Our public-health laboratories use small robot arms to unpack and sort soiled sample pots that were made for human fingers. We invite designs for a tendon-driven robotic hand, with its drive unit, for these arms.

1. We need 1,000 complete sets a year. Spare hands are called off separately.
2. It is a right hand with four fingers and a thumb, of three joints each. It makes a fist, a hook and a pinch between thumb and index finger. The outer two joints of each digit must take different bends, in steps of 20° or finer, and keep them while the digit moves at its root.
3. It carries 200 g, shared equally by the five fingertips, in any posture. Each digit closes fully within 1 s.
4. When the robot's stop circuit cuts the supply, the hand keeps its grip.
5. Whatever touches the samples is thrown away and burnt. The incinerator takes no motors, batteries or circuit boards, and the discarded part may weigh 100 g at most.
6. One gloved person changes that part in 30 s without tools, pushing with no more than 80 N.
7. The whole set weighs 450 g or less and is no taller than 420 mm with straight fingers. The drive unit stays within 95 x 75 mm in plan, without the robot's plug.
8. It bolts to a tool flange ISO 9409-1-31.5-4-M5.
9. The robot supplies 6 V DC at up to 12 A and an RS-485 pair, through a 2 x 3-pole Micro-Fit 3.0 plug.
10. It works indoors, at 20 to 90% humidity, and is not washed.
11. The drive unit lasts for a million full closings.
12. The maker should have, or buy from regular suppliers, machining, sheet metal work, plastic, rubber and metal moulding, casting, printing, springs, surface treatment, circuit board assembly and final assembly with testing.

**Design reasoning**

## What a fingertip asks of its line

I start with the longest finger, held level. Its share of the load is 40 g, or 0.39 N, about 90 mm from the knuckle: 35 N mm. The finger's own weight adds about 4, and whatever opens the finger again must beat those 4, so I allow 11 for it. The knuckle needs 50 N mm.

A tendon inside a finger of human size gets an arm of 4 to 5 mm there. With 60% of the pull left after posts, lanes and pivots, it must pull 50 / 4.3 / 0.6 = 19 N. That is within reach of a 12 mm gearmotor. Fifteen joints with separate bends are the harder demand.

## One pull per digit, one lock per outer joint

Fifteen tendons with fifteen gearmotors would do it. But a tendon to an outer joint also bends the joints before it, every grip would rest on gear friction once the supply is cut, and fifteen peak pulls of 48 N would load the wrist with 720 N. Five tendons without locks are lighter, but then the object decides how each finger curls, and need 2 fails.

I choose five tendons, one per digit, and a lock at each of the ten outer joints. The lock is on by spring and is drawn off by a string, so a joint that is locked stays locked through a power cut.

A friction brake is out. The tendon can put 48 N x 3.4 mm = 0.16 N m on an outer joint. At a radius of 2.6 mm and a friction of 0.3, that asks for a clamping force of about 200 N. A toothed pin needs only a light spring. Its teeth lock every 15°, and four keys join it to the next link. The string runs over the pin's end and presses it in by 1.3 mm. It crosses each joint's axis on the way, so bending does not work the brake.

At the knuckle the hub is drawn out into a cam, which gives the tendon an arm of 4.3 to 5.3 mm, against 2.8 to 3.4 further out. The knuckle therefore gives first, and a freed outer joint follows when the first link rests on something. One latex band per digit, hooked on the tip and behind the knuckle, opens all three joints. It pulls 2.7 to 3.8 N at 2.9 mm, or 8 to 11 N mm.

Each link is two nylon halves, parted in the digit's middle plane. Tendon ways, pivots and toothed seats then leave a two-plate mould without slides, and the halves snap together. A year takes 30,000 halves, and the clutch works with 0.24 mm of play, so I mould them. PA6 bends well in a snap hook and runs greased on itself. It also swells: about 1.5% between 20 and 90% humidity, or 3 mm on 200 mm. Each tendon slider can therefore rise 4 mm past the straight finger: 3 for the swelling, and 1 that lets the tooth pass over its foot and covers the scatter of the lines' lengths. A rise of 2.2 mm would be 1.8 short. At the top the slider's head leaves the cartridge's cover, and a pad in the palm's back keeps the tendon's eye on its bollard. The brake strings have nylon cores, which swell with the hand.

## Fifteen lines through one push

The discarded part must be free of electrics, so every motor stays on the robot and fifteen lines have to part at the wrist. Hooking them up singly in gloves would take far longer than 30 s. Instead each line ends in a slider, at a pitch of 2.5 mm, in a cartridge 52 mm wide. Fifteen drive sliders stand opposite, each with a tooth 0.8 mm thick. Small springs park them high, so that each tooth enters above its partner's foot.

Tooth and tendon foot are undercut by 15°, so the pull draws them together. The price is that the hand goes on and comes off only with the tendons paid out.

The tendon drive sliders are metal injection moulded in stainless steel 316, since I estimate up to 130 MPa in the tooth's root and the groove's floor. The brake drive sliders are acetal.

Four 3.6 mm dowels locate the cartridge and take the lines' pull, and two latch arms hook over four lugs. Two springs take up the play and push the unlatched hand off. Each has a rate of 16 N/mm and is pressed in by 1.4 mm, which gives 22 N.

## Filling the forearm

The gearmotors lie crosswise, 13 mm apart in height, alternately left and right. Standing upright they would also fit the width, but each line would then need a pulley to turn it toward the wrist.

Each motor is rated at 0.135 N m, a quarter of its stall torque. On a spool with an arm of 5 mm that is 27 N, against the 19 needed. A current limit of 0.8 A caps the pull at 0.24 N m, or 48 N. The aluminium spool's journal runs in a bearing of its own, which takes about half of this pull off the gearbox's bush, and carries a magnet for an angle sensor.

Ten micro servos below draw the brake strings. Friction raises the 1.7 N at a pin to an estimated 2.9 N at the longest lever: 2.9 x 18 = 52 N mm, against a rating of 60. For a moment a servo may reach 95, with a peak rating of 180. Levers of 10 to 18 mm and a comb keep the ten strings apart.

A ribbed polycarbonate tray carries all this, and the shell's screwed back closes it to a box. The board stands behind the servos. Servo leads run along the rails to its side edges; motor and sensor leads pass through windows in the tray. Sensor plugs have four poles and servo plugs three, so no 3.3 V sensor can meet 6 V.

The foot is two aluminium pieces, because the forearm would cover the flange's M5 screws. The adapter is bolted on first. The base then drops over its stub and is locked by three set screws from the side.

## Building it, and opening it again

Each digit is built from the tip inward: tendon eye and band on the tip's bollard, brake pin into its seat, next link swung until the keys slip in, spring, second half. The thumb's lines are threaded through the palm before its seat snaps in. The fingers and the cartridge are laid in the palm's front half, the lines are led round their posts and hooked in their sliders, and the cover and the palm's back shut them in. The hand has no screw.

In the forearm, gearmotors and spools go in first, then servos, comb, board and the loaded lane block. For service the shell's front unsnaps and its back has four screws. Four more free the wrist, after the lines are untied.

## What holds and what does not

- **Volume:** 1,000 sets suit moulding; only the lines, made to length in jigs, and the servos' zeros, trimmed against a gauge cartridge, are set one by one. Need 12 is met: the made pieces take only plastic and metal moulding, machining, surface treatment, springs and circuit board assembly, all on its list.
- **Bends:** met, in steps of 15°. The lock has about 8° of play: 0.24 / 2.65 mm at the keys is 5°, and the teeth add 3°.
- **Grips:** fist and hook are met by the fingers' joint ranges of 90°, 110° and 90°. The thumb meets the side of the bent index tip, not its pad, so the pinch is to be tested.
- **Load:** met in the fingers by calculation, 27 N against 19 N at the knuckle. A freed middle joint needs 17 N mm and gets 27 x 2.8 x 0.6 - 11 = 34. The wrist is to be tested: with straight, level fingers, load and hand make about (0.2 kg x 170 mm + 0.09 kg x 75 mm) x 9.81 = 400 N mm, and the two springs keep the latches free of play only up to 44 N x 7.5 mm = 330. Beyond that the hand rocks in its 0.3 mm gap, so before release the lugs must be moved to reach at least 400 / 44 = 9.1 mm from the springs, up and down.
- **Closing:** met by calculation. A full fist takes 18.4 mm of line, or 210° of spool: 0.42 s unloaded, about 0.56 s at rated load, and some 0.1 s for the brakes. A servo that frees both outer joints in turn needs about 0.2 s more to cross from one to the other: 0.56 + 0.1 + 0.2 = 0.86 s, to be tested.
- **Power cut:** missed at the knuckles, while locked outer joints stay locked. A joint that is free at that moment locks only if its taut string turns the dead servo back, and the knuckles rest on gearbox friction: both to be tested. A spur gearbox can turn back and drop a soiled pot, so each gearmotor must get a brake on its rear shaft that a magnet holds off and a spring sets when the supply goes; its room, mass and current are to be worked out. The model that follows doesn't have these brakes and their wider shell yet, nor the shorter forearm with five servos that the mass asks for, and it can't be released without them.
- **Discarded part:** no electrics, met. Its mass is an estimated 88 g, to be weighed.
- **Change:** no tools. The push is an estimated 60 N; force and time are to be tested.
- **Mass:** missed. I add up about 510 g against 450. The servos are 120 g of that, so one must draw both brakes of a digit, which frees its outer joints only in turn but still gives them separate bends: 510 - 60 = 450 g. To make up for the motor brakes, the forearm must also lose the two servo rows that fall empty, 30 mm of its height. How one lever draws two strings in turn is to be worked out, and the result is to be weighed.
- **Size:** met, 379 mm tall against 420, and 82 x 66 mm in plan against 95 x 75. The motor brakes need a wider shell, for which 95 - 82 = 13 mm are free.
- **Flange:** met, with four holes for M5 screws on a 31.5 mm circle, a 5 mm pin hole and a 40 mm recess for the flange's rim.
- **Supply:** fifteen stalled motors draw 15 x 0.8 = 12 A and the logic 0.1 more. The servos therefore start one after another with the tendons eased: to be tested. With five servos fewer the draw falls to 10 x 0.8 + 0.1 = 8.1 A, and the motor brakes must manage with the rest. Plug and RS-485 are met: of the Micro-Fit socket's 2 x 3 poles, four take the supply, at 12 / 2 = 6 A each against 8, and two the pair.
- **Damp:** not shown yet, as nothing is left over. The lanes let the tendon sliders rise 3 + 1 = 4 mm: 3 for the swelling, and 1 for the tooth and the scatter of the lines' lengths, which has to be measured; to be tested. If 4 mm fall short, the lanes must be made longer.
- **Life:** to be tested. The five park springs in the tendon lanes are wound from 0.1 mm wire, in 46 coils, and are 38 mm long when free. At a full fist they are 7.5 mm long and carry (38 - 7.5) mm x 0.0081 N/mm = 0.25 N, at about 970 MPa. With 38 coils of 0.12 mm wire they would carry 0.52 N at about 1,190 MPa, too much for a million cycles. The thin wire closes just as short, and its stress swings a third less; a cycling test has to confirm their life. Three brake lanes have the same spring. The life of gearmotors, servos and drive lines is to be tested.

Two more spots need a proof load, since their stress is high for damp nylon. If all five tendons pull 48 N at once, each dowel takes 60 N at about 2.7 mm: 35 MPa at its root. A tip's bollard, 2.6 mm thick, bears 48 N at 1.2 mm, or 33 MPa, until the play of its peg in the other half is taken up.

design.py (build123d, millimetres) builds the pieces and their assembly, and ends with product, the parts list, where each made piece names the folder of its shop programs. Its other words: bodies: what moves as one, the first standing still; joins: how the copies of a body hold; joints: a tree, each at 0 in the pose drawn; stops: copies that meet at the end of a range; couples: gears, screws, belts and cables; springs: their two ends; cables: drawn only; order: each copy with the way it comes from, and how far; show: about six seconds of the product at work; yearly: how many are made in a year; spec: the ratings, loads, sizes and flows of such a product; drives: what moves each axis; tools: tool points with their payload. Part 1 of 3:

FILE: design.py
"""Five-digit tendon hand with string brakes, its line cartridge and its drive pack."""

import math
from collections import namedtuple
from functools import cache

from build123d import *


DRAFT, SLIGHT = 1, 0.6  # degrees, on walls and on ribs, lanes and pins
LEFT, RIGHT = -1, 1
BACK, FRONT = 1, -1  # the back of the hand and its palm side
LINE_D = 1
CORE_D = 0.5  # each line is a jacket on a core, bared at its ends: polyethylene of 400 N, but nylon of 0.3 in the hand's brake strings
FRICTION = 0.1  # of a greased line on a post
UP = (Align.CENTER, Align.CENTER, Align.MIN)

# Base and flange adapter: the disc belongs to the forearm, and the boss stays on the robot
BOSS_D, BOSS_H, DISC_D, BASE_H, BASE_CHAMFER = 46, 8, 66, 14, 0.4
FLANGE_D, FLANGE_DEPTH, MOUNT_PCD = 40, 3, 31.5  # takes the rim of a tool flange ISO 9409-1-31.5-4-M5, H7
MOUNT_HOLE_D, MOUNT_HEAD_D, MOUNT_SEAT, MOUNT_PIN_D = 5.5, 9.5, 7, 5  # for the robot's four M5 and its pin, H7
STUB_D, STUB_PLAY, STUB_TOP, RECESS_TOP = 43, 0.05, 12.6, 12.8  # the adapter's stub centres the disc in its recess, H7
LOCK_ANGLES, LOCK_Z, LOCK_D, LOCK_L, LOCK_TIP = (50, 130, 210), 10.7, 3, 10, 0.75  # cone-point set screws in the disc's rim
DIMPLE_D, DIMPLE_LOW, DIMPLE_HOLE = 3.4, 0.3, (1.2, 2)  # each dimple lies low, so that its screw draws the disc down on the boss
CLOCK_PIN_D, CLOCK_PIN_L, CLOCK_PIN_FLOOR, CLOCK_HOLE_D = 3, 6, 7.9, 3.1
FOOT_FRONT_SCREW, FOOT_BACK_SCREW = (27, -2.5), (24, 16.5)  # M3 from below, each side, driven in the works
FOOT_HOLE_D, FOOT_HEAD_D, FOOT_SEAT, FOOT_PEG, FOOT_PEG_D = 3.4, 6.5, 10, (27.5, 7.5), 3
CENTRE_BORE_D, LIGHTENING_D = 19, 7
RIM_SLOT_R, RIM_SLOT_W, RIM_SLOT_TOP, RIM_SLOTS = 28, 6, 12, [(65, 50), (225, 112)]  # where each starts and how far it runs, in degrees

# Forearm shell
SHELL_W, SHELL_D, SHELL_H, SHELL_R, SHELL_WALL = 82, 54, 147, 11, 1.3
SHELL_TOP = BASE_H + SHELL_H
HOOK_Z, HOOK_W, HOOK_T, HOOK_CATCH, HOOK_L, HOOK_BARB = (45, 130), 8, 1.4, 8.5, 10.5, 0.65
VENTS, VENT_W, VENT_L, VENT_PITCH, VENT_Z = 7, 2, 14, 5, 73  # over the board
SHELL_SEATS = [(16.1, 20.5), (150, 23)]  # height and depth; screwed on there, the shell's back closes the frame to a box

# Frame: clear, like the shell
FRAME_Y, FRAME_T, FRAME_HALF, FRAME_CORNER = 3.4, 2.2, 37.5, 7.5
RAIL_T, RAIL_H, CROSS_RIB_Z = 1.9, 17, 103
RAIL_FOOT = [(32, 18.3), (33.3, 22), (35.6, 34)]  # the inside of a rail, where it swells toward the foot
FOOT_FRONT, FOOT_BACK, FOOT_HALF, FRONT_PAD, BACK_PAD, PAD_T, INSERT_D = -6.5, 20.5, 32.5, 22, 15, 4.2, 4
NECK_HALF, NECK_Z, NECK_TOP, NECK_T, NECK_RIB_X, NECK_RIB_T = 28, 158, 192, 3.2, 17.5, 2.4
SERVO_SEAT = 5.2  # the height of its screw bosses
PILOT_SMALL, POST_PILOT = 1.95, 6  # for a tapping screw 2.2 in PC; depth in a post
PILOT_SOFT, PILOT_LARGE = 1.75, 2.3  # for tapping screws 2.2 and 2.9 in nylon

# Brake servos, of the short 22.3 x 11.8 x 26.3 case
DRIVE_X, SERVO_X, SERVO_Z, SERVO_PITCH = 3, 12, 24.5, 15
SERVO_L, SERVO_W, SERVO_NOSE, SERVO_BELOW, SERVO_ABOVE, SERVO_PLAY = 22.3, 11.8, 5.9, 15.9, 6.1, 0.3
SERVO_TAB, SERVO_TAB_T, SERVO_SCREWS, SERVO_BOSS, SERVO_TOP = 4.7, 2, 27.8, 10.4, 13.2
SPLINE_D, SPLINE_TEETH, SERVO_SEAM = 4.8, 20, 0.4
LEVERS = [(18, 58), (14.5, 48), (11.5, 32), (10, 9), (10, -19)]  # from the bottom row: length, lean outward
LEVER_HUB_D, LEVER_W, LEVER_T, LEVER_WEB, LEVER_SOCKET = 6.8, 3, 2, 1.5, 2.4
CRANK, CRANK_FROM, CRANK_TO = 2.2, 3.8, 6.6  # the top levers are cranked, which leaves 2.5 for their knots over the lowest gearmotor

# Tendon gearmotors, N20, from the top
MOTOR_Z, MOTOR_PITCH = 149.3, 13
MOTOR_AXIS, LOWEST_RAISED = 6.7, 0.7  # from the frame's plate; the lowest stands further out, so that its tendon clears the others
MOTOR_W, MOTOR_T, GEARBOX_L, MOTOR_L, MOTOR_SCREWS, MOTOR_LEAD = 12, 10, 9, 24, 9, 21
SHAFT_D, SHAFT_FLAT, SHAFT_L, SHAFT_UNDER = 3, 2.5, 9.3, 0.03
SPOOL_X = (-8.9, -4.5, 0.3, 8.6, 17)
SPOOL_D, SPOOL_CORE, SPOOL_W, SPOOL_FLANGE, SPOOL_GAP = 12.8, 9, 4.6, 0.9, 1.5
SPOOL_ARM = (SPOOL_CORE + LINE_D) / 2
SPOOL_CHAMFER, SPOOL_EYE_D, SET_SCREW_D, SET_SCREW_L = 0.4, 0.9, 2, 3
BRACKET_T, BRACKET_W = 1.4, 13.6
JOURNAL_D, JOURNAL_L, MAGNET_L = 5, 5, 2
BEARING_AT, BEARING_T, BEARING_L, BEARING_W, BEARING_R, BEARING_SCREW = 9, 3.8, 6.8, 11.6, 3.8, 3.6  # from the gearbox's face
SENSOR_W, SENSOR_T, SENSOR_CHIP, SENSOR_TOP = 6, 0.8, 0.8, 2.4
SENSOR_WINDOW = 5.2  # in the frame: it passes the sensor's plug, a four-pole JST SH of 5 x 2.8

# Line comb, board and supply socket
COMB_Y, COMB_Z, COMB_X, COMB_FIRST, COMB_PITCH = -15, 148, 4, 9, 4.5  # in front of the tendons
COMB_POST_X, COMB_DROP, COMB_T, COMB_LEG = 31, 12, 2.8, (0.8, 2.9)
BOARD_W, BOARD_H, BOARD_T, BOARD_Y, BOARD_Z = 49, 70, 1.6, 20, 58
BOARD_CORNER, BOARD_HOLE_D = 1.5, 2.4
BOARD_SCREW_Z = [SERVO_Z + rows * SERVO_PITCH for rows in (1.5, 3.5)]
SIDE_PLUG_Z = [28 + 8.5 * row for row in range(8)]  # five rows for servos, three for sensors
SENSOR_PLUGS = [(LEFT, 6), (LEFT, 5), (RIGHT, 6), (LEFT, 7), (RIGHT, 7)]
MOTOR_PLUG_X = [7.1 * n for n in (-2, 0, -1, 2, 1)]
SOCKET_Z, SOCKET_W, SOCKET_D, SOCKET_H, SOCKET_PITCH = 34.7, 13.2, 7.4, 9.9, 3  # Micro-Fit 3.0, 2 x 3 poles

# Wrist receiver and its lane block
RECEIVER_W, RECEIVER_H, RECEIVER_D, RECEIVER_R, RECEIVER_WALL = 63, 33, 11.3, 3.5, 1.8
RECEIVER_FACE = FRAME_Y + FRAME_T - RECEIVER_D
WRIST_X = 22.6
WRIST_SCREWS = [(side * WRIST_X, z) for side in (LEFT, RIGHT) for z in (166, 188.6)]
LANE_SCREWS = [(side * WRIST_X, 181.3) for side in (LEFT, RIGHT)]  # they keep the receiver on the loaded lane block
WRIST_BOSS_D, WRIST_BOSS_L, RECEIVER_RIB_X = 5.8, 3.6, 7.5
LATCH_X, LATCH_T, LATCH_L, LATCH_H, LATCH_Z, LATCH_BARB = 29.7, 1.4, 15.8, 21, 177.5, 1.2
CATCH_HOOK, OVERTRAVEL = 10, 0.3  # barbs and lugs are undercut, so that a pull draws them shut; the hand goes so much further to latch
BLOCK_D, BLOCK_TOP, BLOCK_SKIRT, LANE_FLOOR = 6, 194, 157.6, 158.6
CROWN_HALF, CROWN_TOP = 20, 206  # the lanes run on behind the palm
BACKING_ROOT, BACKING_FILLET = 2.6, 1.5  # the receiver's face runs on with them, and backs the sliders to the top of their travel
APRON = 7.2  # a beam under the cartridge, on which the tendon sliders stop
LANES, LANE_PITCH, LANE_W, LIP = 15, 2.5, 1.7, 0.8
DRIVE_LINE = 4.2  # from the receiver's face; each drive line runs through its park spring and so guides it
DOWELS = [(side * WRIST_X, z) for side in (LEFT, RIGHT) for z in (170.5, 182)]
DOWEL_D, DOWEL_L, DOWEL_NOSE, DOWEL_FUNNEL = 3.6, 6, 0.9, 0.7  # with the latch's ramps they find a hand that comes 1.5 off
# Two springs of 22 N hold the four lugs on their barbs, without play up to 0.33 N m, and push the unlatched hand off
EJECT_D, EJECT_WIRE, EJECT_COILS, EJECT_FREE, EJECT_L, EJECT_AT = 4, 0.65, 3, 6.6, 5.2, (23, 175.5)
EJECT_GRIP = 0.08  # of each pocket on its spring, which is coiled to +0.1/0 across

# Cartridge and sliders
CARTRIDGE_W, CARTRIDGE_D, CARTRIDGE_Z, WRIST_Z, COVER_T = 52, 12, 161.5, 189, 1.5
CARTRIDGE_BACK = RECEIVER_FACE - BLOCK_D - OVERTRAVEL
RIB_D, BAY_HALF = 4, 19.4
BRIDGE_HALF, BRIDGE_L = 17.5, 8.1  # the lanes run on into the palm
LUG_X, LUG_D, LUG_LEAD, LUGS = 29.6, 5, 1.2, [(169.5, 4), (180, 6)]  # height and length
EAR_X, EAR_NECK, EAR_HEAD, EAR_STEP, EAR_H, EAR_D, EAR_PLAY = BAY_HALF, 2.4, 4, 2.6, 7.5, 8.4, 0.04
POCKET_HALF, COVER_CATCH, COVER_HOOK_W, COVER_PEG_D = 2, 7, 4.6, 3
SLIDER_L, SLIDER_T, BRAKE_HEAD_L, TENDON_HEAD_L, DRIVE_SLIDER_H = 8.5, 1.4, 6, 6.7, 15
TOOTH_T, TOOTH_H, TOOTH_RAMP, TOOTH_OUT = 0.8, 6, 2.4, 2.9
TOOTH_TIP = BLOCK_D + OVERTRAVEL + TOOTH_OUT  # from the receiver's face
TOOTH_HOOK, TOOTH_BEVEL = 15, 0.4  # tooth and tendon foot are undercut, so that the pull draws them together; their edges are bevelled
TOOTH_LEAD = (0.6, 0.3)  # length and depth of the lead-in on the tooth's flush side, by which it finds the cartridge's slit
BRAKE_HEAD, TENDON_HEAD = (3.1, 4.15, 6.45), (3.8, 7.05, 10.25)  # width, and from and to in depth: the heads pass each other in two layers
LOW_ROW, HIGH_ROW = 170.5, 182.5
HIGH_LANES = (0, 2, 5, 7, 9, 11, 13)  # the first two of each row change lanes, so that the thumb's tendon stands over its spool
THUMB_ROW = 176  # above its row, so that the thumb keeps its stroke
TENDON_LOW, TENDON_SLACK = 163.8, 4  # past the straight digit each slider can rise by 1, and by the 3 that the nylon hand grows in damp air
# Of the slider; of the string; the scatter of its length; what it gives up as it presses the pin home
BRAKE_STROKE, BRAKE_SLACK, BRAKE_SCATTER, BRAKE_LIFT = 5.8, 0.7, 0.5, 1.5
BRAKE_FORCE, STRING_STIFFNESS = 1.7, 160  # N at the pin, and N for a strain of 1: the hand's nylon string is the spring between servo and pin
TENDON_DEPTH, TENDON_EYE, TENDON_EYE_D = 3.55, (0.55, 1.7), 1.2  # the tendon leaves its slider just over the tooth
CLEAT_W, CLEAT_L, CLEAT_H = 1.2, 2.4, 1.4  # the tendon slider's bollard
KNOT_D, KNOT_AT, KNOT_SLOT = 1.5, -0.2, 0.5  # the brake slider's keyhole
BOLLARD_D, BOLLARD_AT, GROOVE = 2.2, (2.7, 4.5), CORE_D + 0.1
HEEL_R, RUNNER_R = 0.5, 1  # the corners with which a steel drive slider runs on its ledge and on the receiver
PARK_SPRING_D, LONG_PARK, SHORT_PARK = 1.5, (0.1, 46, 38), (0.12, 36, 21)  # wire, active coils and free length; the thumb's is a long one

# Finger joint, counted across from the middle of the finger
TONGUE_R, TONGUE_T, SHOULDER, CHEEK_R, FORK = 4.6, 1.7, 4.9, 4.8, 1.85
TRUNNION_D, TRUNNION_TOP, KNUCKLE_PIN_D, PLAY = 7, 3.6, 3.6, 0.2
BORE_SHIFT = 0.08  # a cheek's bore lies so much beyond its teeth, and the cords draw the trunnion into line with them
HUB_R, CORD_ARM, CORD_WAY, KNUCKLE_CAM = 2.4, 2.9, 1.3, 1.5  # at the knuckle the hub is drawn out toward the pad
TIP_BOLLARD_X, TIP_BOLLARD_D, EYE_ROOM_D, EYE_ROOM_W = 1.4, 2.6, 4.4, 2.4  # the tip's peg holds tendon and return band
# Return bands: latex rubber bands No. 11, 14 and 12, by digit; their shear modulus in MPa
BAND_W, BAND_T, BAND_FREE, BAND_MODULUS, BAND_WAY = 1.6, 0.8, (38, 51, 51, 51, 44), 0.6, 1.8
BEAK_D, BEAK, KNUCKLE_BEAK, GUIDE = 2.6, (2.1, 4.75), (4.55, 5.45), (2, -8.6)  # posts for the tendon; the guide stands before the far axis
# Mean arms of the tendon. Over the range they are 4.3 to 5.3 at the knuckle and 2.8 to 3.4 at the outer joints: the knuckle always gives first.
TENDON_ARMS, KNUCKLE_LEAST_ARM = (4.8, 3.1, 3.1), 4.3
STRING_FLOOR, STRING_WAY, KEEPER, KEEPER_TOP, KEEPER_L, NEAR_KEEPER, ANCHOR = 5.5, 1.2, 6.7, 7.5, 1.4, 2.8, 7.2
HORN_TOP = 9.4  # two horns keep the string on the pin
STRING_AT = STRING_FLOOR + 0.55
CLUTCH_D, CLUTCH_TIP, CLUTCH_ROOT, CLUTCH_TEETH, CLUTCH_PLAY, CLUTCH_TAPER = 5.3, 5.2, 4, 24, 0.24, 12  # the play is on diameters and across keys
CLUTCH_AT, CLUTCH_DISC, CLUTCH_FLOOR, CLUTCH_LEAD, CLUTCH_STROKE = 2.6, 3.5, 4.8, 0.25, 1.3
KEYS, KEY_W, KEY_R = 4, 1.1, 1.65
PIN_D, PIN_TOP, PIN_SHANK, SPINE = 1.4, 8.3, 5.7, 4.7
BRAKE_SPRING_D, BRAKE_WIRE, BRAKE_SPRING_COILS, BRAKE_SPRING_FREE = 2.4, 0.18, 8, 11.5  # 0.5 to 0.66 N
BRAKE_SPRING_L = SPINE + CLUTCH_AT
LINK_WALL, SIDE_WALL, PEG_D, PEG_L, PEG_BOSS_D, PEG_PLAY = 1.2, 1.6, 2, 3, 3.8, 0.06

# The hand snaps together: pegs locate two halves, and a hook of one catches under a rib of the other. Pivots and lanes are greased
SNAP_T, SNAP_BARB, SNAP_CATCH, SNAP_NOSE, SNAP_RIB, LINK_HOOK_W = 1, 0.5, 2.4, 1.6, 1.2, 2.8

# half width, depth to the back and to the pad, corner radius
Section = namedtuple("Section", "half back pad corner")
FIRST, SECOND, TIP = Section(7.5, 5.2, 7.5, 2), Section(6.3, 4.8, 7, 2), Section(6.3, 4.8, 5.8, 3)
# bend: the range of the joint at its far end; pegs and hooks: where they stand along the link
Link = namedtuple("Link", "name section length bend pegs hooks square", defaults=(False,))
FIRST_LINK = Link("First link", FIRST, 48.5, 110, (10.5, 34.5), (21.5, 30.5))
LITTLE_FIRST_LINK = Link("Little first link", FIRST, 39, 110, (10.5, 25), (21,))
THUMB_FIRST_LINK = Link("Thumb first link", FIRST, 16, 80, (0,), (7.2,))
LONG_SECOND_LINK = Link("Long second link", SECOND, 30.5, 90, (11, 21), (15.5,))
SECOND_LINK = Link("Second link", SECOND, 26, 90, (11,), (15.5,))
LITTLE_SECOND_LINK = Link("Little second link", SECOND, 22, 90, (9.8,), (13.9,))
FINGERTIP = Link("Fingertip", TIP, 18, 0, (14.8,), (9.8,))
LITTLE_FINGERTIP = Link("Little fingertip", TIP, 16, 0, (12.7,), (9.2,))
SQUARE_FINGERTIP = Link("Square fingertip", TIP, 17.5, 0, (14.3,), (9.8,), True)
THUMB_TIP = Link("Thumb tip", TIP, 30, 0, (15.5,), (9.8, 21.5))

# Palm: x across, y up from the wrist; the third number rounds the corner
PALM_Y, PALM_EDGE, PALM_WALL = -18, 3, 1.5
PALM_DEPTH = {BACK: 6.6, FRONT: 6}
PALM_OUTLINE = [(-26, -9, 4), (25.6, -9, 4), (25.6, 8, 5), (38.8, 19.5, 18), (40.8, 41, 80), (39, 58, 60), (39.8, 69, 4),
                (12, 78, 20), (1, 86, 6), (-35.2, 86, 1), (-32.4, 58, 60), (-37.3, 32.5, 36), (-26, 10, 20)]
PALM_PEGS, PALM_PEG_D, PALM_BOSS_D = [(-30.5, 33), (35, 40), (3.4, 62)], 2.4, 4
PALM_HOOKS, PALM_HOOK_W = [(-22.5, 16), (27.5, 18.5), (-27.5, 66), (20, 58)], 5
POST_D = 3.8
BAND_POST, BAND_NECK_D, BAND_SHOULDER = (-2.8, -13.5), 2.6, 2  # a return band is hooked on a necked post behind its knuckle
COLLAR_HALF, COLLAR_REAR, COLLAR_WAIST, COLLAR_WALL = 9.6, 9.5, 5.2, 1.5
COLLAR_DEPTH, COLLAR_FLOOR = {BACK: 6.6, FRONT: 7}, FIRST.back + PLAY
LUG_OUT, LUG_NOSE = 4.9, 3.6
COLLAR_HOOK_Y, COLLAR_HOOK_W = -3.45, 3.4  # a hook on each side of a knuckle keeps its split bore shut

# Thumb seat, behind the palm
THUMB_AT, THUMB_SPLAY, THUMB_TILT = (-39.5, 3, 256.5), 50, 40  # the thumb closes toward the first two fingers
SEAT_H = THUMB_AT[1] - PALM_Y - PALM_DEPTH[FRONT]
SPIGOT_AT, SPIGOT_L, SPIGOT_W, SPIGOT_H, SPIGOT_GRIP, SPIGOT_LIP = -22.5, 13, 10.4, 4.4, 3, 2.6  # the lines slide on its round lip
SPIGOT_TONGUE_AT, SPIGOT_TONGUE_W, SPIGOT_TONGUE_L = -21.8, 3.6, 7
SEAT_OUTLINE = [(-3.4, -9.5), (-1.5, -21), (SEAT_H - 4, -35), (SEAT_H, -35), (SEAT_H, -4), (10.5, 0)]
SEAT_PEG, SEAT_HOOK, SEAT_HOOK_W, SEAT_CATCH = (11.4, -31), Location((3, -20.6), -48), 4, 2.1
THUMB_POST = (-19.1, 42.8)  # on the palm; it leads the thumb's lines square on to the lip

# knuckle: x, y on the palm and fan; pose and ranges from the straight digit; lanes: left string, tendon, right string;
# turns: where these three lines pass a post in the palm
Digit = namedtuple("Digit", "name knuckle links pose ranges lanes turns")
FINGER_RANGES, THUMB_RANGES = (90, 110, 90), (90, 80, 80)  # the outer joints lock every 15 degrees
DIGITS = [
    Digit("thumb", None, (THUMB_FIRST_LINK, SECOND_LINK, THUMB_TIP), (59, 0, 30), THUMB_RANGES, (1, 3, 0), ((), (), ())),
    Digit("index", (-27.3, 92, -4), (FIRST_LINK, SECOND_LINK, FINGERTIP), (4, 15, 15), FINGER_RANGES, (2, 5, 4),
          ([(-17.4, 72.5), (-31, 78)], [(-7.5, 72), (-26.6, 78)], [(-12.5, 72)])),
    Digit("middle", (-6, 93, 2), (FIRST_LINK, LONG_SECOND_LINK, SQUARE_FINGERTIP), (7, 15, 15), FINGER_RANGES, (6, 7, 8),
          ([(-3, 74.5)], [(-3, 74)], ())),
    Digit("ring", (14.3, 82, 7), (FIRST_LINK, LONG_SECOND_LINK, FINGERTIP), (6, 30, 15), FINGER_RANGES, (9, 11, 10),
          ((), [(14.2, 64.7)], [(9, 66)])),
    Digit("little", (34.2, 74.5, 12), (LITTLE_FIRST_LINK, LITTLE_SECOND_LINK, LITTLE_FINGERTIP), (10, 30, 15), FINGER_RANGES, (12, 13, 14),
          ((), (), ())),
]
TENDON_LANES = [digit.lanes[1] for digit in DIGITS]
BRAKE_LANES = [lane for lane in range(LANES) if lane not in TENDON_LANES]
# in the order of the brake lanes
SERVOS = [(LEFT, row) for row in range(5)] + [(RIGHT, row) for row in reversed(range(5))]


def sin(angle):
    return math.sin(math.radians(angle))


def cos(angle):
    return math.cos(math.radians(angle))


def tan(angle):
    return math.tan(math.radians(angle))


def prism(sketch, start, end):
    return [Solid.extrude(Pos(0, 0, start) * face, (0, 0, end - start)) for face in sketch.faces()]


def drafted(sketch, start, end, angle=DRAFT):
    """The sketch at height start, narrowing by the draft toward height end."""
    neutral = Plane((0, 0, start), z_dir=(0, 0, end - start))
    return [solid.draft([face for face in solid.faces() if abs(face.normal_at().Z) < 0.5], neutral, angle) for solid in prism(sketch, start, end)]


def outline(*corners):
    """A polygon; a third number rounds that corner."""
    points = [corner[:2] for corner in corners]
    clockwise = sum(a[0] * b[1] - a[1] * b[0] for a, b in zip(points, points[1:] + points[:1])) < 0
    with BuildSketch() as sketch:
        Polygon(*(points[::-1] if clockwise else points), align=None)
        for corner in corners:
            if len(corner) > 2:
                fillet(sketch.vertices().sort_by_distance((*corner[:2], 0))[0], corner[2])
    return sketch.sketch


def span(x0, x1, y0, y1):
    return outline((x0, y0), (x1, y0), (x1, y1), (x0, y1))


def disc(d, *places):
    with BuildSketch() as sketch:
        with Locations(*places):
            Circle(d / 2)
    return sketch.sketch


def teeth(tip_d, root_d, count):
    return outline(*[(d / 2 * cos(180 * k / count), d / 2 * sin(180 * k / count)) for k, d in enumerate((tip_d, root_d) * count)])


def peg(d, length):
    """A peg that hangs from z = 0, with its lead-in."""
    with BuildPart() as part:
        with Locations((0, 0, -length)):
            Cylinder(d / 2, length, align=UP)
        chamfer(part.edges().group_by(Axis.Z)[0], 0.3)
    return part.part


def socket(d, depth):
    """The hole for a peg, up from z = 0, with its lead-in."""
    with BuildPart() as part:
        Cylinder(d / 2, depth, align=UP)
        Cone(d / 2 + 0.15, d / 2, 0.3, align=UP)
    return part.part


def snap_window(width, top, bottom):
    """Where the mould reaches through the wall to a barb or to its rib, which lies at -y; a pin in it frees the hook"""
    return drafted(span(-width / 2 - 0.3, width / 2 + 0.3, -SNAP_RIB - 0.2, 0.2), top, bottom, SLIGHT)


def snap_hook(width, root, catch):
    """Hangs from z = root. A window or a slide then forms its barb, which points to -y and catches at z = -catch."""
    nose = catch + SNAP_NOSE
    with BuildPart() as hook:
        add(drafted(span(-width / 2, width / 2, -SNAP_BARB - 0.08, SNAP_T + 0.15), root + 0.1, -nose, SLIGHT))
        ramp = outline((-SNAP_BARB - 0.2, -catch), (0.4, -nose), (-SNAP_BARB - 0.2, -nose))
        extrude(Plane.YZ * ramp, amount=width, both=True, mode=Mode.SUBTRACT)
    return hook.part


def turned_over(part):
    with BuildPart() as other:
        add(part)
        mirror(about=Plane.XY, mode=Mode.REPLACE)
    return other.part


def upright(x, y, z):
    """x to the right, y up, z toward the back of the hand."""
    return Location(Plane((x, y, z), x_dir=(1, 0, 0), z_dir=(0, -1, 0)))


# ---- Links: x toward the pad, y along the link from its own axis, z along that axis from the parting face
# Each is two halves, so that its cord ways, trunnions and clutch leave a mould without slides


def swung(x, y, angle):
    """A point of a link after its joint has bent by angle."""
    return x * cos(angle) + y * sin(angle), y * cos(angle) - x * sin(angle)


def next_pad(link):
    return (SECOND if link.section == FIRST else TIP).pad


def brake_side(link):
    """The side of the brake at the link's far end."""
    return {FIRST: RIGHT, SECOND: LEFT}.get(link.section)


def locked_side(link):
    """The side of the brake at the link's own axis."""
    return {SECOND: RIGHT, TIP: LEFT}.get(link.section)


def keepers(link, side):
    """Where a bridge holds the string in its groove. One stands close to the pin, so that the string rises steeply to it."""
    return [link.length - (NEAR_KEEPER if side == brake_side(link) else 6.1)] + ([15.5] if link.length > 35 else [])


def beak(link):
    return KNUCKLE_BEAK if link.section == FIRST else BEAK


def tendon_posts(link):
    """The beak, and before a joint that bends past square a guide, without which the tendon would cross that joint's axis."""
    return [beak(link)] + [(GUIDE[0], link.length + GUIDE[1])] * (link.bend > 90)


def hook_places(link):
    """In a tip the rib lies beyond the hook."""
    return [Location((0, y), 0 if link.bend else 180) for y in link.hooks]


def link_windows(link, side):
    bottom = -SNAP_CATCH if side == RIGHT else SNAP_CATCH - 0.05
    return [place * window for place in hook_places(link) for window in snap_window(LINK_HOOK_W, link.section.half + 0.1, bottom)]


def peg_places(link):
    return [(0 if link.bend else TIP_BOLLARD_X, y) for y in link.pegs]


def past_rib(tip):
    return tip.hooks[0] + SNAP_RIB + 0.2


def clutch_ring(z, play=0.0):
    """The teeth at height z of the joint. Their flanks lean by 5 degrees, too slightly for a torque to drive the pin out."""
    size = 1 + (play - 2 * (z - CLUTCH_DISC) * tan(CLUTCH_TAPER)) / CLUTCH_TIP
    return Location((0, 0, z), 180 / CLUTCH_TEETH) * teeth(CLUTCH_TIP * size, CLUTCH_ROOT * size, CLUTCH_TEETH)


def clutch_keys(play=0.0):
    """Each takes the place of two teeth."""
    with BuildSketch() as keys:
        with PolarLocations(KEY_R - play / 2, KEYS):
            Rectangle(CLUTCH_D / 2, KEY_W + play, align=(Align.MIN, Align.CENTER))
    return keys.sketch


@cache
def cheek_seat():
    with BuildPart() as seat:
        loft([clutch_ring(z, CLUTCH_PLAY) for z in (TRUNNION_TOP + 0.1, CLUTCH_FLOOR)], ruled=True)
    return seat.part


def link_bar(section, length, domed):
    lean = section.half * sin(DRAFT)
    straight = length - section.half * domed
    across = outline((-section.back, 0), (section.pad, 0), (section.pad - lean, section.half, section.corner),
                     (lean - section.back, section.half, section.corner))
    end = Plane.XZ.offset(-straight) * across
    with BuildPart() as bar:
        extrude(end, amount=straight, dir=(0, -1, 0))
        if domed:
            revolve(end, Axis((0, straight, 0), (-1, 0, 0)), 90)
    return bar.part


def link_outline(link):
    """Seen from the side: shoulder, cheek, and the notch that the next link bends into."""
    section, length, stop = link.section, link.length, link.bend + 1
    pad, back, clear = section.pad + 1, -section.back - 1, next_pad(link) + 0.1
    with BuildSketch() as side:
        root = [(back, SHOULDER), (SHOULDER - 0.2, SHOULDER), (pad, pad + 0.2)]
        if link.bend:
            add(outline(*root, (pad, length + CHEEK_R), (-2.6, length + CHEEK_R), (back, length + CHEEK_R + 2.6 + back)))
            with BuildSketch(mode=Mode.SUBTRACT):
                with Locations((0, length)):
                    add(outline((0, 0), swung(0, CHEEK_R, stop), swung(CHEEK_R, CHEEK_R, stop), swung(clear, clear, stop), swung(clear, 30, stop),
                                (30, 30), (0, 30)))
                    Circle(CHEEK_R, mode=Mode.SUBTRACT)
        else:
            end = length + (not link.square)
            add(outline(*root, (pad, end), (back, end)))
    return side.sketch


@cache
def link_skin(link, side):
    """The outside of a half link, with its tongue and the way of the brake string."""
    section, length = link.section, link.length
    carries_string = section == FIRST or (section == SECOND and side == LEFT)
    with BuildSketch() as profile:
        add(link_outline(link))
        if link.bend > 90:  # a skirt covers the notch
            add(outline((2, length - 2.2), (2, length - 11), (6.4, length - 11), (6.4, length - 7), (3.5, length - 2.2)))
    with BuildSketch() as tongue:
        Circle(TONGUE_R)
        add(span(-TONGUE_R, TONGUE_R, 0, SHOULDER + 1))
        if section == FIRST:  # a lobe covers cam and beak
            add(disc(2 * TONGUE_R - 1, (KNUCKLE_CAM, 0)) + disc(BEAK_D + 1.6, KNUCKLE_BEAK))
            x, y = KNUCKLE_BEAK
            add(outline((KNUCKLE_CAM, 0), (KNUCKLE_CAM + TONGUE_R - 0.6, -0.8), (x + BEAK_D / 2 + 0.75, y - 0.4), (x, y)))
    with BuildPart() as skin:
        add(drafted(profile.sketch, 0, section.half + 1))
        domed = not link.bend and not link.square
        add(link_bar(section, length + (0 if domed else 10), domed), mode=Mode.INTERSECT)
        if link.square:
            fillet([edge for edge in skin.faces().sort_by(Axis.Y)[-1].edges() if edge.center().Z > 0.1], 1)
        add(prism(tongue.sketch, 0, TONGUE_T))
        if section == FIRST:
            add(peg(KNUCKLE_PIN_D, LUG_OUT - 0.1).mirror(Plane.XY))
        else:
            add(peg(TRUNNION_D, TRUNNION_TOP).mirror(Plane.XY))
        way = STRING_WAY / 2
        if carries_string:
            if section.half < KEEPER_TOP:
                add(prism(span(-way - 1, way + 1, length - 6.9, length - 0.1), STRING_FLOOR, KEEPER_TOP))
            braked, fan = side == brake_side(link), link.bend + 15
            if braked:
                add(prism(span(way, way + 1, length - 2, length - 0.1) + span(-way - 1, -way, length - 2, length + 0.8), STRING_FLOOR, HORN_TOP))
            apex = (way, length - 0.1) if braked else (way, length + 0.4, 0.5)  # a string that runs on bends round it, on the axis
            with BuildSketch(mode=Mode.PRIVATE) as groove:
                add(outline((-way, SHOULDER - 1), (way, SHOULDER - 1), apex, (way + 8 * sin(fan), apex[1] + 8 * cos(fan)), (9, length + 9),
                            (-way, length + 9)))
                for y in keepers(link, side):
                    add(span(-1, 1, y - KEEPER_L / 2, y + KEEPER_L / 2), mode=Mode.SUBTRACT)
            add(prism(groove.sketch, STRING_FLOOR, HORN_TOP), mode=Mode.SUBTRACT)
        if side == locked_side(link):
            add(prism(span(-way, way, SHOULDER - 1, ANCHOR), STRING_FLOOR, KEEPER_TOP), mode=Mode.SUBTRACT)
            add(prism(disc(CLUTCH_D + CLUTCH_PLAY, (0, 0)) - clutch_keys(), CLUTCH_AT - CLUTCH_STROKE, TRUNNION_TOP), mode=Mode.SUBTRACT)
    return skin.part


def link_half(link, side):
    section, length = link.section, link.length
    inner = Section(section.half - SIDE_WALL, section.back - LINK_WALL, section.pad - LINK_WALL, section.corner - LINK_WALL)
    domed = not link.bend and not link.square
    with BuildSketch() as pockets:
        offset(link_outline(link), -LINK_WALL, kind=Kind.INTERSECTION)
        if link.bend:
            add(span(-9, 9, length - TONGUE_R, length + 9), mode=Mode.SUBTRACT)
        if link == THUMB_FIRST_LINK:
            add(span(4.2, 9, 0, length), mode=Mode.SUBTRACT)
        for y in link.pegs if link.bend else ():
            add(span(-9, 9, y - 0.5, y + 0.5), mode=Mode.SUBTRACT)
        with Locations(*hook_places(link)):
            add(span(-9, 9, -SNAP_RIB, 0), mode=Mode.SUBTRACT)
        add(disc(PEG_BOSS_D, *peg_places(link)), mode=Mode.SUBTRACT)
        if link.square:  # a web ties the bollard's boss to the end wall
            add(span(TIP_BOLLARD_X - 1.4, TIP_BOLLARD_X + 1.4, link.pegs[0], length), mode=Mode.SUBTRACT)
        add(disc(BEAK_D + 1.4, *tendon_posts(link)), mode=Mode.SUBTRACT)
    with BuildPart() as room:
        add(drafted(Sketch([face for face in pockets.faces() if face.area > 5]), 0, inner.half + 1, SLIGHT))
        add(link_bar(inner, length - SIDE_WALL if domed else length + 10, domed), mode=Mode.INTERSECT)
        if inner.half > SPINE + 0.1:  # a spine behind the string's groove
            add(prism(span(-1.5, 1.5, 0, length), SPINE, section.half), mode=Mode.SUBTRACT)
    # The tendon passes between hub and beak, the return band behind the hub.
    ways_end = length if link.bend else past_rib(link)
    with BuildSketch() as cord_ways:
        add(span(-6, 7, -6, SHOULDER))
        add(span(CORD_ARM - CORD_WAY / 2, CORD_ARM + CORD_WAY / 2, 0, ways_end))
        add(disc(BEAK_D + 2 * CORD_WAY, *tendon_posts(link)))
        for y in link.pegs if link.bend else ():  # it slides on the pegs' round bosses
            add(span(0, CORD_ARM, y - 0.5, y + 0.5) - disc(PEG_BOSS_D, (0, y)))
        Circle(HUB_R, mode=Mode.SUBTRACT)
        if section == FIRST:
            with Locations((KNUCKLE_CAM / 2, 0)):
                SlotCenterToCenter(KNUCKLE_CAM, 2 * HUB_R, mode=Mode.SUBTRACT)
    with BuildPart() as half:
        add(link_skin(link, side))
        add(room.part, mode=Mode.SUBTRACT)
        add(prism(cord_ways.sketch, 0, CORD_WAY / 2), mode=Mode.SUBTRACT)
        add(prism(span(-CORD_ARM - CORD_WAY / 2, CORD_WAY / 2 - CORD_ARM, SHOULDER - 0.1, ways_end), 0, BAND_WAY / 2), mode=Mode.SUBTRACT)
        way = STRING_WAY / 2
        if section != FIRST:
            add(prism(disc(BRAKE_SPRING_D + 0.4, (0, 0)), 0, TRUNNION_TOP), mode=Mode.SUBTRACT)
        if side == locked_side(link):
            add(prism(disc(CORD_WAY, (0, ANCHOR)), 2, KEEPER_TOP), mode=Mode.SUBTRACT)
        if link.bend:
            stop, clear = link.bend + 1, next_pad(link) + 0.4
            if section == FIRST or side == LEFT:
                for y in keepers(link, side):
                    add(prism(span(-way, way, y - KEEPER_L / 2, y + KEEPER_L / 2), TRUNNION_TOP, KEEPER), mode=Mode.SUBTRACT)
            with Locations((0, length)):
                add(prism(span(-9, 9, -SHOULDER, 9), 0, FORK), mode=Mode.SUBTRACT)
                if link.bend > 90:
                    add(prism(span(-1.7, 9, -6.6, 0), 0, FORK), mode=Mode.SUBTRACT)
                    swing = outline(*[swung(x, y, stop) for x, y in ((0.8, 4.5), (4.95, 4.5), (clear, clear - 0.45), (clear, 14), (0.8, 14))])
                    add(drafted(swing, 0, SECOND.half + PLAY), mode=Mode.SUBTRACT)
                add(prism(disc(TRUNNION_D + PLAY, (0, BORE_SHIFT)), 0, TRUNNION_TOP + 0.1), mode=Mode.SUBTRACT)
                if side == brake_side(link):
                    add(cheek_seat(), mode=Mode.SUBTRACT)
                    add(prism(disc(PIN_D + PLAY, (0, 0)), 0, HORN_TOP), mode=Mode.SUBTRACT)
                else:
                    add(prism(disc(CLUTCH_D, (0, 0)), 0, SPINE), mode=Mode.SUBTRACT)
        # Each post is whole on the right half, so that no seam lies under the tendon; the left half backs the beak's end.
        for post, room in zip(tendon_posts(link), (BEAK_D + 0.08, BEAK_D + 2 * CORD_WAY)):
            if side == RIGHT:
                add(Pos(*post, CORD_WAY / 2) * peg(BEAK_D, CORD_WAY + 0.35))
            else:
                add(prism(disc(room, post), 0, CORD_WAY / 2 + 0.42), mode=Mode.SUBTRACT)
        # In a tip the peg's root is a bollard, and the boss of the other half shuts the eyes in.
        sunk = 0 if link.bend else EYE_ROOM_W / 2
        if sunk:
            add(prism(disc(EYE_ROOM_D, *peg_places(link)), 0, sunk), mode=Mode.SUBTRACT)
            if side == RIGHT:
                add(prism(disc(TIP_BOLLARD_D, *peg_places(link)), 0.05 - sunk, sunk))
        with Locations(*peg_places(link)):
            if side == RIGHT:
                add(peg(PEG_D - PEG_PLAY, PEG_L))
            else:
                add(Pos(0, 0, sunk) * socket(PEG_D, PEG_L + 0.4 - sunk), mode=Mode.SUBTRACT)
        if side == RIGHT:
            with Locations(*hook_places(link)):
                add(snap_hook(LINK_HOOK_W, SPINE, SNAP_CATCH))
        add(link_windows(link, side), mode=Mode.SUBTRACT)
    return half.part if side == RIGHT else turned_over(half.part)


def make_first_link_left():
    return link_half(FIRST_LINK, LEFT)


def make_first_link_right():
    return link_half(FIRST_LINK, RIGHT)


def make_little_first_link_left():
    return link_half(LITTLE_FIRST_LINK, LEFT)


def make_little_first_link_right():
    return link_half(LITTLE_FIRST_LINK, RIGHT)


def make_thumb_first_link_left():
    return link_half(THUMB_FIRST_LINK, LEFT)


def make_thumb_first_link_right():
    return link_half(THUMB_FIRST_LINK, RIGHT)


def make_long_second_link_left():
    return link_half(LONG_SECOND_LINK, LEFT)


def make_long_second_link_right():
    return link_half(LONG_SECOND_LINK, RIGHT)


def make_second_link_left():
    return link_half(SECOND_LINK, LEFT)


def make_second_link_right():
    return link_half(SECOND_LINK, RIGHT)


def make_little_second_link_left():
    return link_half(LITTLE_SECOND_LINK, LEFT)


def make_little_second_link_right():
    return link_half(LITTLE_SECOND_LINK, RIGHT)


def make_fingertip_left():
    return link_half(FINGERTIP, LEFT)


def make_fingertip_right():
    return link_half(FINGERTIP, RIGHT)


def make_little_fingertip_left():
    return link_half(LITTLE_FINGERTIP, LEFT)


def make_little_fingertip_right():
    return link_half(LITTLE_FINGERTIP, RIGHT)


def make_square_fingertip_left():
    return link_half(SQUARE_FINGERTIP, LEFT)


def make_square_fingertip_right():
    return link_half(SQUARE_FINGERTIP, RIGHT)


def make_thumb_tip_left():
    return link_half(THUMB_TIP, LEFT)


def make_thumb_tip_right():
    return link_half(THUMB_TIP, RIGHT)


def make_brake_pin():
    """A dog clutch. Its head slides on four keys in the trunnion, and its spring keeps its pointed, tapered teeth in the cheek. The string,
    drawn taut over the stem, pushes it wholly into the trunnion and frees the joint. 
    z = 0 is the head's inner face."""
    rings = [clutch_ring(CLUTCH_DISC), clutch_ring(CLUTCH_FLOOR - CLUTCH_LEAD), clutch_ring(CLUTCH_FLOOR, -2 * CLUTCH_LEAD)]
    with BuildPart() as pin:
        Cylinder(CLUTCH_D / 2, CLUTCH_DISC - CLUTCH_AT, align=UP)
        loft([Pos(0, 0, -CLUTCH_AT) * ring for ring in rings], ruled=True)
        add(prism(clutch_keys(CLUTCH_PLAY), 0, CLUTCH_FLOOR), mode=Mode.SUBTRACT)
        chamfer(pin.edges().group_by(Axis.Z)[0], CLUTCH_LEAD)
        Cylinder(PIN_D / 2, PIN_TOP - CLUTCH_AT, align=UP)
        fillet(pin.edges().group_by(Axis.Z)[-1], 0.3)
        add(drafted(disc(PIN_D, (0, 0)), 0, -PIN_SHANK, SLIGHT))
    return pin.part


def coil(outer, wire, length):
    with BuildPart() as spring:
        Cylinder(outer / 2, length, align=UP)
        Cylinder(outer / 2 - wire, length, align=UP, mode=Mode.SUBTRACT)
    return spring.part


def make_brake_spring():
    return coil(BRAKE_SPRING_D, BRAKE_WIRE, BRAKE_SPRING_L)


# ---- Knuckles: x along the axis, y along the straight digit, z from the parting face outward


def collar_outline(half=COLLAR_HALF, waist=1.6):
    return outline((waist - half, -COLLAR_REAR), (half - waist, -COLLAR_REAR), (half, -COLLAR_WAIST), (half, CHEEK_R), (-half, CHEEK_R),
                   (-half, -COLLAR_WAIST))

def knuckle_pocket():
    half, rear = COLLAR_HALF - COLLAR_WALL, COLLAR_WALL - COLLAR_REAR
    return outline((0.5 - half, rear), (half - 0.5, rear), (half, -COLLAR_WAIST), (half, CHEEK_R + 1), (-half, CHEEK_R + 1), (-half, -COLLAR_WAIST))


@cache
def knuckle_fork():
    """The palm side of a collar: open for the link, with two lugs and the ribs that the strings bend round, on the axis."""
    depth, rear = COLLAR_DEPTH[FRONT], -COLLAR_REAR + 0.5
    with BuildPart() as lugs:
        for side in (LEFT, RIGHT):
            add(drafted(span(side * FORK, side * LUG_OUT, rear, CHEEK_R), 0, depth, SLIGHT))
        extrude(Plane.YZ * outline((rear, 0), (LUG_NOSE, 0), (LUG_NOSE - 0.1, TONGUE_R, LUG_NOSE - 0.1), (rear, TONGUE_R)), amount=COLLAR_HALF,
                both=True, mode=Mode.INTERSECT)
    with BuildPart() as fork:
        add(drafted(collar_outline(), 0, depth))
        add(drafted(offset(knuckle_pocket(), 0.08, kind=Kind.INTERSECTION, mode=Mode.PRIVATE), depth, 0, SLIGHT), mode=Mode.SUBTRACT)
        add(lugs.part)
        for side in (LEFT, RIGHT):
            add(drafted(span(side * (LUG_OUT - 1), side * (COLLAR_HALF - 1), -1.4, -0.1), 0, TONGUE_R - 0.6, SLIGHT))
    return fork.part


@cache
def knuckle_hollow(face):
    """Half bore, cord and string ways; on the back also the pocket round the lugs."""
    floor, radius = CORD_ARM + CORD_WAY / 2, 2.5
    with BuildPart() as hollow:
        add(drafted(span(-CORD_WAY / 2, CORD_WAY / 2, -COLLAR_REAR - 1, -7), 0, floor + 0.4, SLIGHT))
        with Locations((0, 0.4 - COLLAR_REAR, floor + radius)):  # the cord's way has a round floor
            Cylinder(radius, 2 * CORD_WAY, rotation=(0, 90, 0), mode=Mode.SUBTRACT)
        Cylinder((KNUCKLE_PIN_D + PLAY) / 2, 2 * LUG_OUT + 0.4, rotation=(0, 90, 0))
        for side in (LEFT, RIGHT):
            add(prism(span(side * (LUG_OUT - 0.1), side * (STRING_AT + CORD_WAY / 2), -COLLAR_REAR - 3.5, 0), 0, STRING_WAY / 2))
        if face == BACK:
            with BuildSketch(mode=Mode.PRIVATE) as pocket:
                add(knuckle_pocket())
                for side in (LEFT, RIGHT):
                    add(span(side * (FORK + 0.06), side * LUG_OUT, -COLLAR_REAR, CHEEK_R + 2), mode=Mode.SUBTRACT)
            add(drafted(pocket.sketch, 0, COLLAR_FLOOR, SLIGHT))
    return hollow.part


def add_collars(places, face):
    """Stands collars on the part being built."""
    with Locations(*places):
        if face == FRONT:
            add(prism(offset(knuckle_pocket(), 0.4, kind=Kind.INTERSECTION, mode=Mode.PRIVATE), 0, 9), mode=Mode.SUBTRACT)
            add(knuckle_fork())
        else:
            add(drafted(collar_outline(), 0, COLLAR_DEPTH[BACK]))


def collar_hooks(knuckles):
    """They hang from the back, between strings and side walls, and their barbs point outward."""
    return [knuckle * Location((side * (COLLAR_HALF - COLLAR_WALL), COLLAR_HOOK_Y), side * 90) for knuckle in knuckles for side in (LEFT, RIGHT)]


def collar_windows(knuckles, face):
    """Notches in the side walls, through which the mould forms barbs and catches. Both are undercut"""
    half, reach, top = COLLAR_HOOK_W / 2 + 0.3, COLLAR_WALL + 0.3, COLLAR_DEPTH[face] + 0.1
    level = -SNAP_CATCH if face == BACK else SNAP_CATCH - 0.1
    with BuildPart() as window:
        add(drafted(span(-half, half, -reach, 0.2), top, level - 1, SLIGHT))
        catch = [(y, level - face * y * tan(CATCH_HOOK)) for y in (-3, 1)]
        extrude(Plane.YZ * outline(*catch, (1, level - 2), (-3, level - 2)), amount=COLLAR_HOOK_W, both=True, mode=Mode.SUBTRACT)
    return [place * window.part for place in collar_hooks(knuckles)]


def band_post(at, floor, top):
    """The band lies on its shoulder, above the lines."""
    return drafted(disc(POST_D, at), floor, -BAND_SHOULDER, SLIGHT) + drafted(disc(BAND_NECK_D, at), -BAND_SHOULDER, top, SLIGHT)


# ---- Palm: x across, y up from the wrist, z toward the back of the hand


def lane_x(lane):
    return (lane - (LANES - 1) / 2) * LANE_PITCH


def line_depth(lane):
    """How far the hand's line lies from the cartridge's back."""
    return TENDON_DEPTH if lane in TENDON_LANES else sum(BRAKE_HEAD[1:]) / 2


def knuckle_on_palm(digit):
    x, y, fan = digit.knuckle
    return Location((x, y, 0), -fan)


def spigot_on_palm():
    x, _, z = THUMB_AT
    return Location((x, z - WRIST_Z, 0), THUMB_SPLAY) * Pos(0, SPIGOT_AT)


LINE_OFFSETS = [(-STRING_AT, 0), (0, -CORD_ARM), (STRING_AT, 0)]  # left string, tendon, right string at a knuckle
BEND_R = (POST_D + LINE_D) / 2 + 0.1


def palm_route(digit, line):
    """A finger's line from the cartridge to its knuckle."""
    lane, (x, z) = digit.lanes[line], LINE_OFFSETS[line]
    start = Vector(lane_x(lane), BRIDGE_L, line_depth(lane) + PALM_Y - CARTRIDGE_BACK)
    return [start, *[Vector(*turn, z) for turn in digit.turns[line]], (knuckle_on_palm(digit) * Pos(x, -COLLAR_REAR - 0.8, z)).position]


KNUCKLES = [knuckle_on_palm(digit) for digit in DIGITS[1:]]


@cache
def post_places():
    """A post stands inside each turn; a tendon shares that of a string where the two meet. The little finger's lines run straight, and its
    post is for the band alone."""
    places = [Vector(THUMB_POST), (KNUCKLES[-1] * Pos(*BAND_POST)).position]
    for digit in DIGITS[1:]:
        for line in (0, 2, 1):
            route = [Vector(point.X, point.Y) for point in palm_route(digit, line)]
            for a, b, c in zip(route, route[1:], route[2:]):
                before, after = (b - a).normalized(), (c - b).normalized()
                post = b + (after - before).normalized() * (BEND_R / cos(before.get_angle(after) / 2))
                places += [post] * all((post - other).length > 1 for other in places)
    return places


def band_place(knuckle):
    """The post that stands nearest behind a knuckle."""
    return min(post_places(), key=lambda post: (post - (knuckle * Pos(0, BAND_POST[1])).position).length)


@cache
def palm_skin(face):
    with BuildPart() as skin:
        add(drafted(outline(*PALM_OUTLINE), 0, PALM_DEPTH[face]))
        fillet(skin.faces().sort_by(Axis.Z)[-1].edges(), PALM_EDGE)
        add(drafted(span(-60, 60, 0, 120), 0, 9, SLIGHT), mode=Mode.INTERSECT)
        add_collars(KNUCKLES, face)
    return skin.part


def ear_outline(side, play=0.0):
    """The L-shaped head by which the cartridge hangs in the palm."""
    corners = [(EAR_X, -1), (EAR_X + EAR_NECK + play, -1), (EAR_X + EAR_NECK + play, EAR_STEP - play), (EAR_X + EAR_HEAD + play, EAR_STEP - play),
               (EAR_X + EAR_HEAD + play, EAR_H + play), (EAR_X, EAR_H + play)]
    return outline(*[(side * x, y) for x, y in corners])


def palm_hook_places():
    """Each barb points to the nearer side, from where a slide forms it: the back of the hand has no window."""
    return [Location(at, math.copysign(90, at[0])) for at in PALM_HOOKS]


def barb_room(reach):
    return prism(span(-PALM_HOOK_W / 2 - 0.3, PALM_HOOK_W / 2 + 0.3, -reach, 0.1), -SNAP_CATCH, 0)[0]


def palm_windows():
    return [place * window for place in palm_hook_places() for window in snap_window(PALM_HOOK_W, PALM_DEPTH[FRONT] + 0.1, SNAP_CATCH - 0.05)]


def palm_half(face):
    floor = PALM_DEPTH[face] - PALM_WALL
    with BuildSketch() as inside:
        offset(outline(*PALM_OUTLINE), -PALM_WALL)
        add(span(-60, 60, -20, EAR_H - 1), mode=Mode.SUBTRACT)
        add(span(-EAR_X - 0.5, EAR_X + 0.5, -1, EAR_H + 1))
        with Locations(*KNUCKLES):
            add(span(0.2 - COLLAR_HALF, COLLAR_HALF + 3.6, -COLLAR_REAR, 20), mode=Mode.SUBTRACT)
    with BuildPart() as palm:
        add(palm_skin(face))
        add(drafted(inside.sketch, 0, floor), mode=Mode.SUBTRACT)
        if face == BACK:  # where the tendon sliders' heads rise past the cover, a pad keeps the tendons' eyes on their bollards
            pad = PALM_Y - CARTRIDGE_BACK + CARTRIDGE_D - COVER_T + 0.1
            add(drafted(span(-BRIDGE_HALF, BRIDGE_HALF, 0.1, BRIDGE_L), floor + 0.1, pad, SLIGHT))
        for side in (LEFT, RIGHT):
            add(drafted(ear_outline(side, EAR_PLAY + 0.05), 0, EAR_D / 2 + EAR_PLAY, SLIGHT), mode=Mode.SUBTRACT)
        with Locations(*KNUCKLES):
            add(knuckle_hollow(face), mode=Mode.SUBTRACT)
        if face == BACK:
            with Locations(*collar_hooks(KNUCKLES)):
                add(snap_hook(COLLAR_HOOK_W, COLLAR_FLOOR, SNAP_CATCH))
        add(collar_windows(KNUCKLES, face), mode=Mode.SUBTRACT)
        add(drafted(disc(PALM_BOSS_D, *PALM_PEGS), floor, 0, SLIGHT))
        with Locations(*PALM_PEGS):
            if face == BACK:
                add(peg(PALM_PEG_D - PEG_PLAY, PEG_L + 0.5))
            else:
                add(socket(PALM_PEG_D, floor - 0.3), mode=Mode.SUBTRACT)
        with Locations(*palm_hook_places()):
            if face == BACK:
                add(snap_hook(PALM_HOOK_W, floor, SNAP_CATCH))
                add(barb_room(1), mode=Mode.SUBTRACT)
            else:
                add(drafted(span(-PALM_HOOK_W / 2 - 1.7, PALM_HOOK_W / 2 + 1.7, -SNAP_RIB, 0.03), floor, 0, SLIGHT))
        if face == FRONT:
            add(palm_windows(), mode=Mode.SUBTRACT)
            # The posts stand on the half that the lines are laid in, and reach the other half's floor, so that no slack line leaves them.
            top, necked = PALM_WALL + 0.1 - PALM_DEPTH[BACK], [band_place(knuckle) for knuckle in KNUCKLES]
            add(drafted(disc(POST_D, *[at for at in post_places() if at not in necked]), floor, top, SLIGHT))
            add([solid for at in necked for solid in band_post(at, floor, top)])
            add(prism(span(-BRIDGE_HALF - 0.3, BRIDGE_HALF + 0.3, -1, BRIDGE_L + 0.3), 0, PALM_DEPTH[FRONT]), mode=Mode.SUBTRACT)
            with Locations(spigot_on_palm()):
                w, l = SPIGOT_W / 2, SPIGOT_L / 2
                add(prism(span(-w - LINK_WALL, w + LINK_WALL, -l - LINK_WALL, l + LINK_WALL), PALM_DEPTH[FRONT] - SPIGOT_GRIP, floor + 0.1))
                add(prism(span(-w, w, -l, l), 0, 9), mode=Mode.SUBTRACT)
    return palm.part


def make_palm_back():
    return palm_half(BACK)


def make_palm_front():
    return turned_over(palm_half(FRONT))


# ---- Thumb seat: x toward the palm, y along the seat, z toward the back of the thumb

SEAT_KNUCKLE = Location((0, 0, 0), THUMB_TILT)


@cache
def seat_skin(face):
    with BuildPart() as skin:
        add(drafted(outline(*[(*corner, 2.5) if corner[0] < SEAT_H - 1 and corner[1] < -10 else corner for corner in SEAT_OUTLINE]), 0,
                    PALM_DEPTH[face]))
        add_collars([SEAT_KNUCKLE], face)
        half, top, tip = (SPIGOT_L - 2 * PEG_PLAY) / 2, (SPIGOT_W - 2 * PEG_PLAY) / 2, SEAT_H + SPIGOT_H
        add(prism(span(SEAT_H - 1, tip, SPIGOT_AT - half, SPIGOT_AT + half), 0, top))
        chamfer([edge for edge in skin.faces().sort_by(Axis.X)[-1].edges() if edge.center().Z > 0.1], 0.3)
        # a tongue in the spigot's wall, whose barb catches behind the palm's socket
        catch, half = SEAT_H + SPIGOT_GRIP + 0.05, SPIGOT_TONGUE_W / 2
        add(prism(span(catch - SPIGOT_TONGUE_L, tip, SPIGOT_TONGUE_AT - half - 1, SPIGOT_TONGUE_AT + half + 1), top, 9), mode=Mode.SUBTRACT)
        barb = outline((catch, top - 0.4), (catch, top + SNAP_BARB + 0.05), (catch + 0.3, top + SNAP_BARB + 0.05), (tip, top - 0.1), (tip, top - 0.4))
        extrude(Plane.XZ.offset(-SPIGOT_TONGUE_AT) * barb, amount=half, both=True)
    return skin.part


def seat_windows(face):
    window = snap_window(SEAT_HOOK_W, PALM_DEPTH[face] + 0.1, -SEAT_CATCH if face == BACK else SEAT_CATCH - 0.05)[0]
    return [SEAT_HOOK * window, *collar_windows([SEAT_KNUCKLE], face)]


def seat_half(face):
    floor, tip = SPIGOT_W / 2 - LINK_WALL, SEAT_H + SPIGOT_H
    near, far, sole = SPIGOT_AT - SPIGOT_L / 2, SPIGOT_AT + SPIGOT_L / 2 - LINK_WALL, SEAT_H - PALM_WALL
    with BuildSketch() as inside:
        offset(outline(*SEAT_OUTLINE), -PALM_WALL, kind=Kind.INTERSECTION)
        with Locations(SEAT_KNUCKLE):
            add(span(-6.8, 6.8, -12, -COLLAR_REAR))
            add(span(-15, 15, -COLLAR_REAR, 9), mode=Mode.SUBTRACT)
        add(outline((sole - 1, near + SPIGOT_LIP), (tip, near + SPIGOT_LIP, SPIGOT_LIP - 0.4), (tip, near), (tip + 1, near), (tip + 1, far),
                    (sole, far, 2.4), (sole, far + 3), (sole - 1, far + 3)))
        add(disc(PEG_BOSS_D, SEAT_PEG), mode=Mode.SUBTRACT)
        with Locations(SEAT_HOOK):
            add(span(-SEAT_HOOK_W / 2 - 1.5, SEAT_HOOK_W / 2 + 1.5, -2 * SNAP_RIB, 0), mode=Mode.SUBTRACT)
    with BuildPart() as seat:
        add(seat_skin(face))
        add(drafted(Sketch([inside.faces().sort_by(SortBy.AREA)[-1]]), 0, floor, SLIGHT), mode=Mode.SUBTRACT)
        with Locations(SEAT_KNUCKLE):
            add(knuckle_hollow(face), mode=Mode.SUBTRACT)
        for side in (LEFT, RIGHT):
            y = SPIGOT_TONGUE_AT + side * SPIGOT_TONGUE_W / 2
            add(prism(span(SEAT_H + SPIGOT_GRIP + 0.05 - SPIGOT_TONGUE_L, SEAT_H + SPIGOT_H + 1, y, y + side), floor - 0.1, 9), mode=Mode.SUBTRACT)
        with Locations(SEAT_PEG):
            if face == BACK:
                add(peg(PEG_D - PEG_PLAY, PEG_L))
            else:
                add(socket(PEG_D, PEG_L + 0.4), mode=Mode.SUBTRACT)
        if face == BACK:
            add(SEAT_HOOK * snap_hook(SEAT_HOOK_W, floor, SEAT_CATCH))
            with Locations(*collar_hooks([SEAT_KNUCKLE])):
                add(snap_hook(COLLAR_HOOK_W, COLLAR_FLOOR, SNAP_CATCH))
        else:
            add(band_post((SEAT_KNUCKLE * Pos(*BAND_POST)).position, floor, 0.1 - floor))
        add(seat_windows(face), mode=Mode.SUBTRACT)
    return seat.part


def make_thumb_seat_back():
    return seat_half(BACK)


def make_thumb_seat_front():
    return turned_over(seat_half(FRONT))


# ---- Cartridge and receiver: x across, y is the height above the floor less WRIST_Z, z toward the back of the hand


def slider_row(lane):
    """The height of a hand slider's middle."""
    if lane == TENDON_LANES[0]:
        return THUMB_ROW
    return HIGH_ROW if lane in HIGH_LANES else LOW_ROW


def slider_travel(lane):
    """How far a slider can go down and up from where it is drawn."""
    if lane in BRAKE_LANES:
        return BRAKE_STROKE, 0
    opening = sum(math.radians(angle) * arm for angle, arm in zip(DIGITS[TENDON_LANES.index(lane)].pose, TENDON_ARMS))
    return slider_row(lane) - TENDON_LOW, round(opening + TENDON_SLACK, 1)
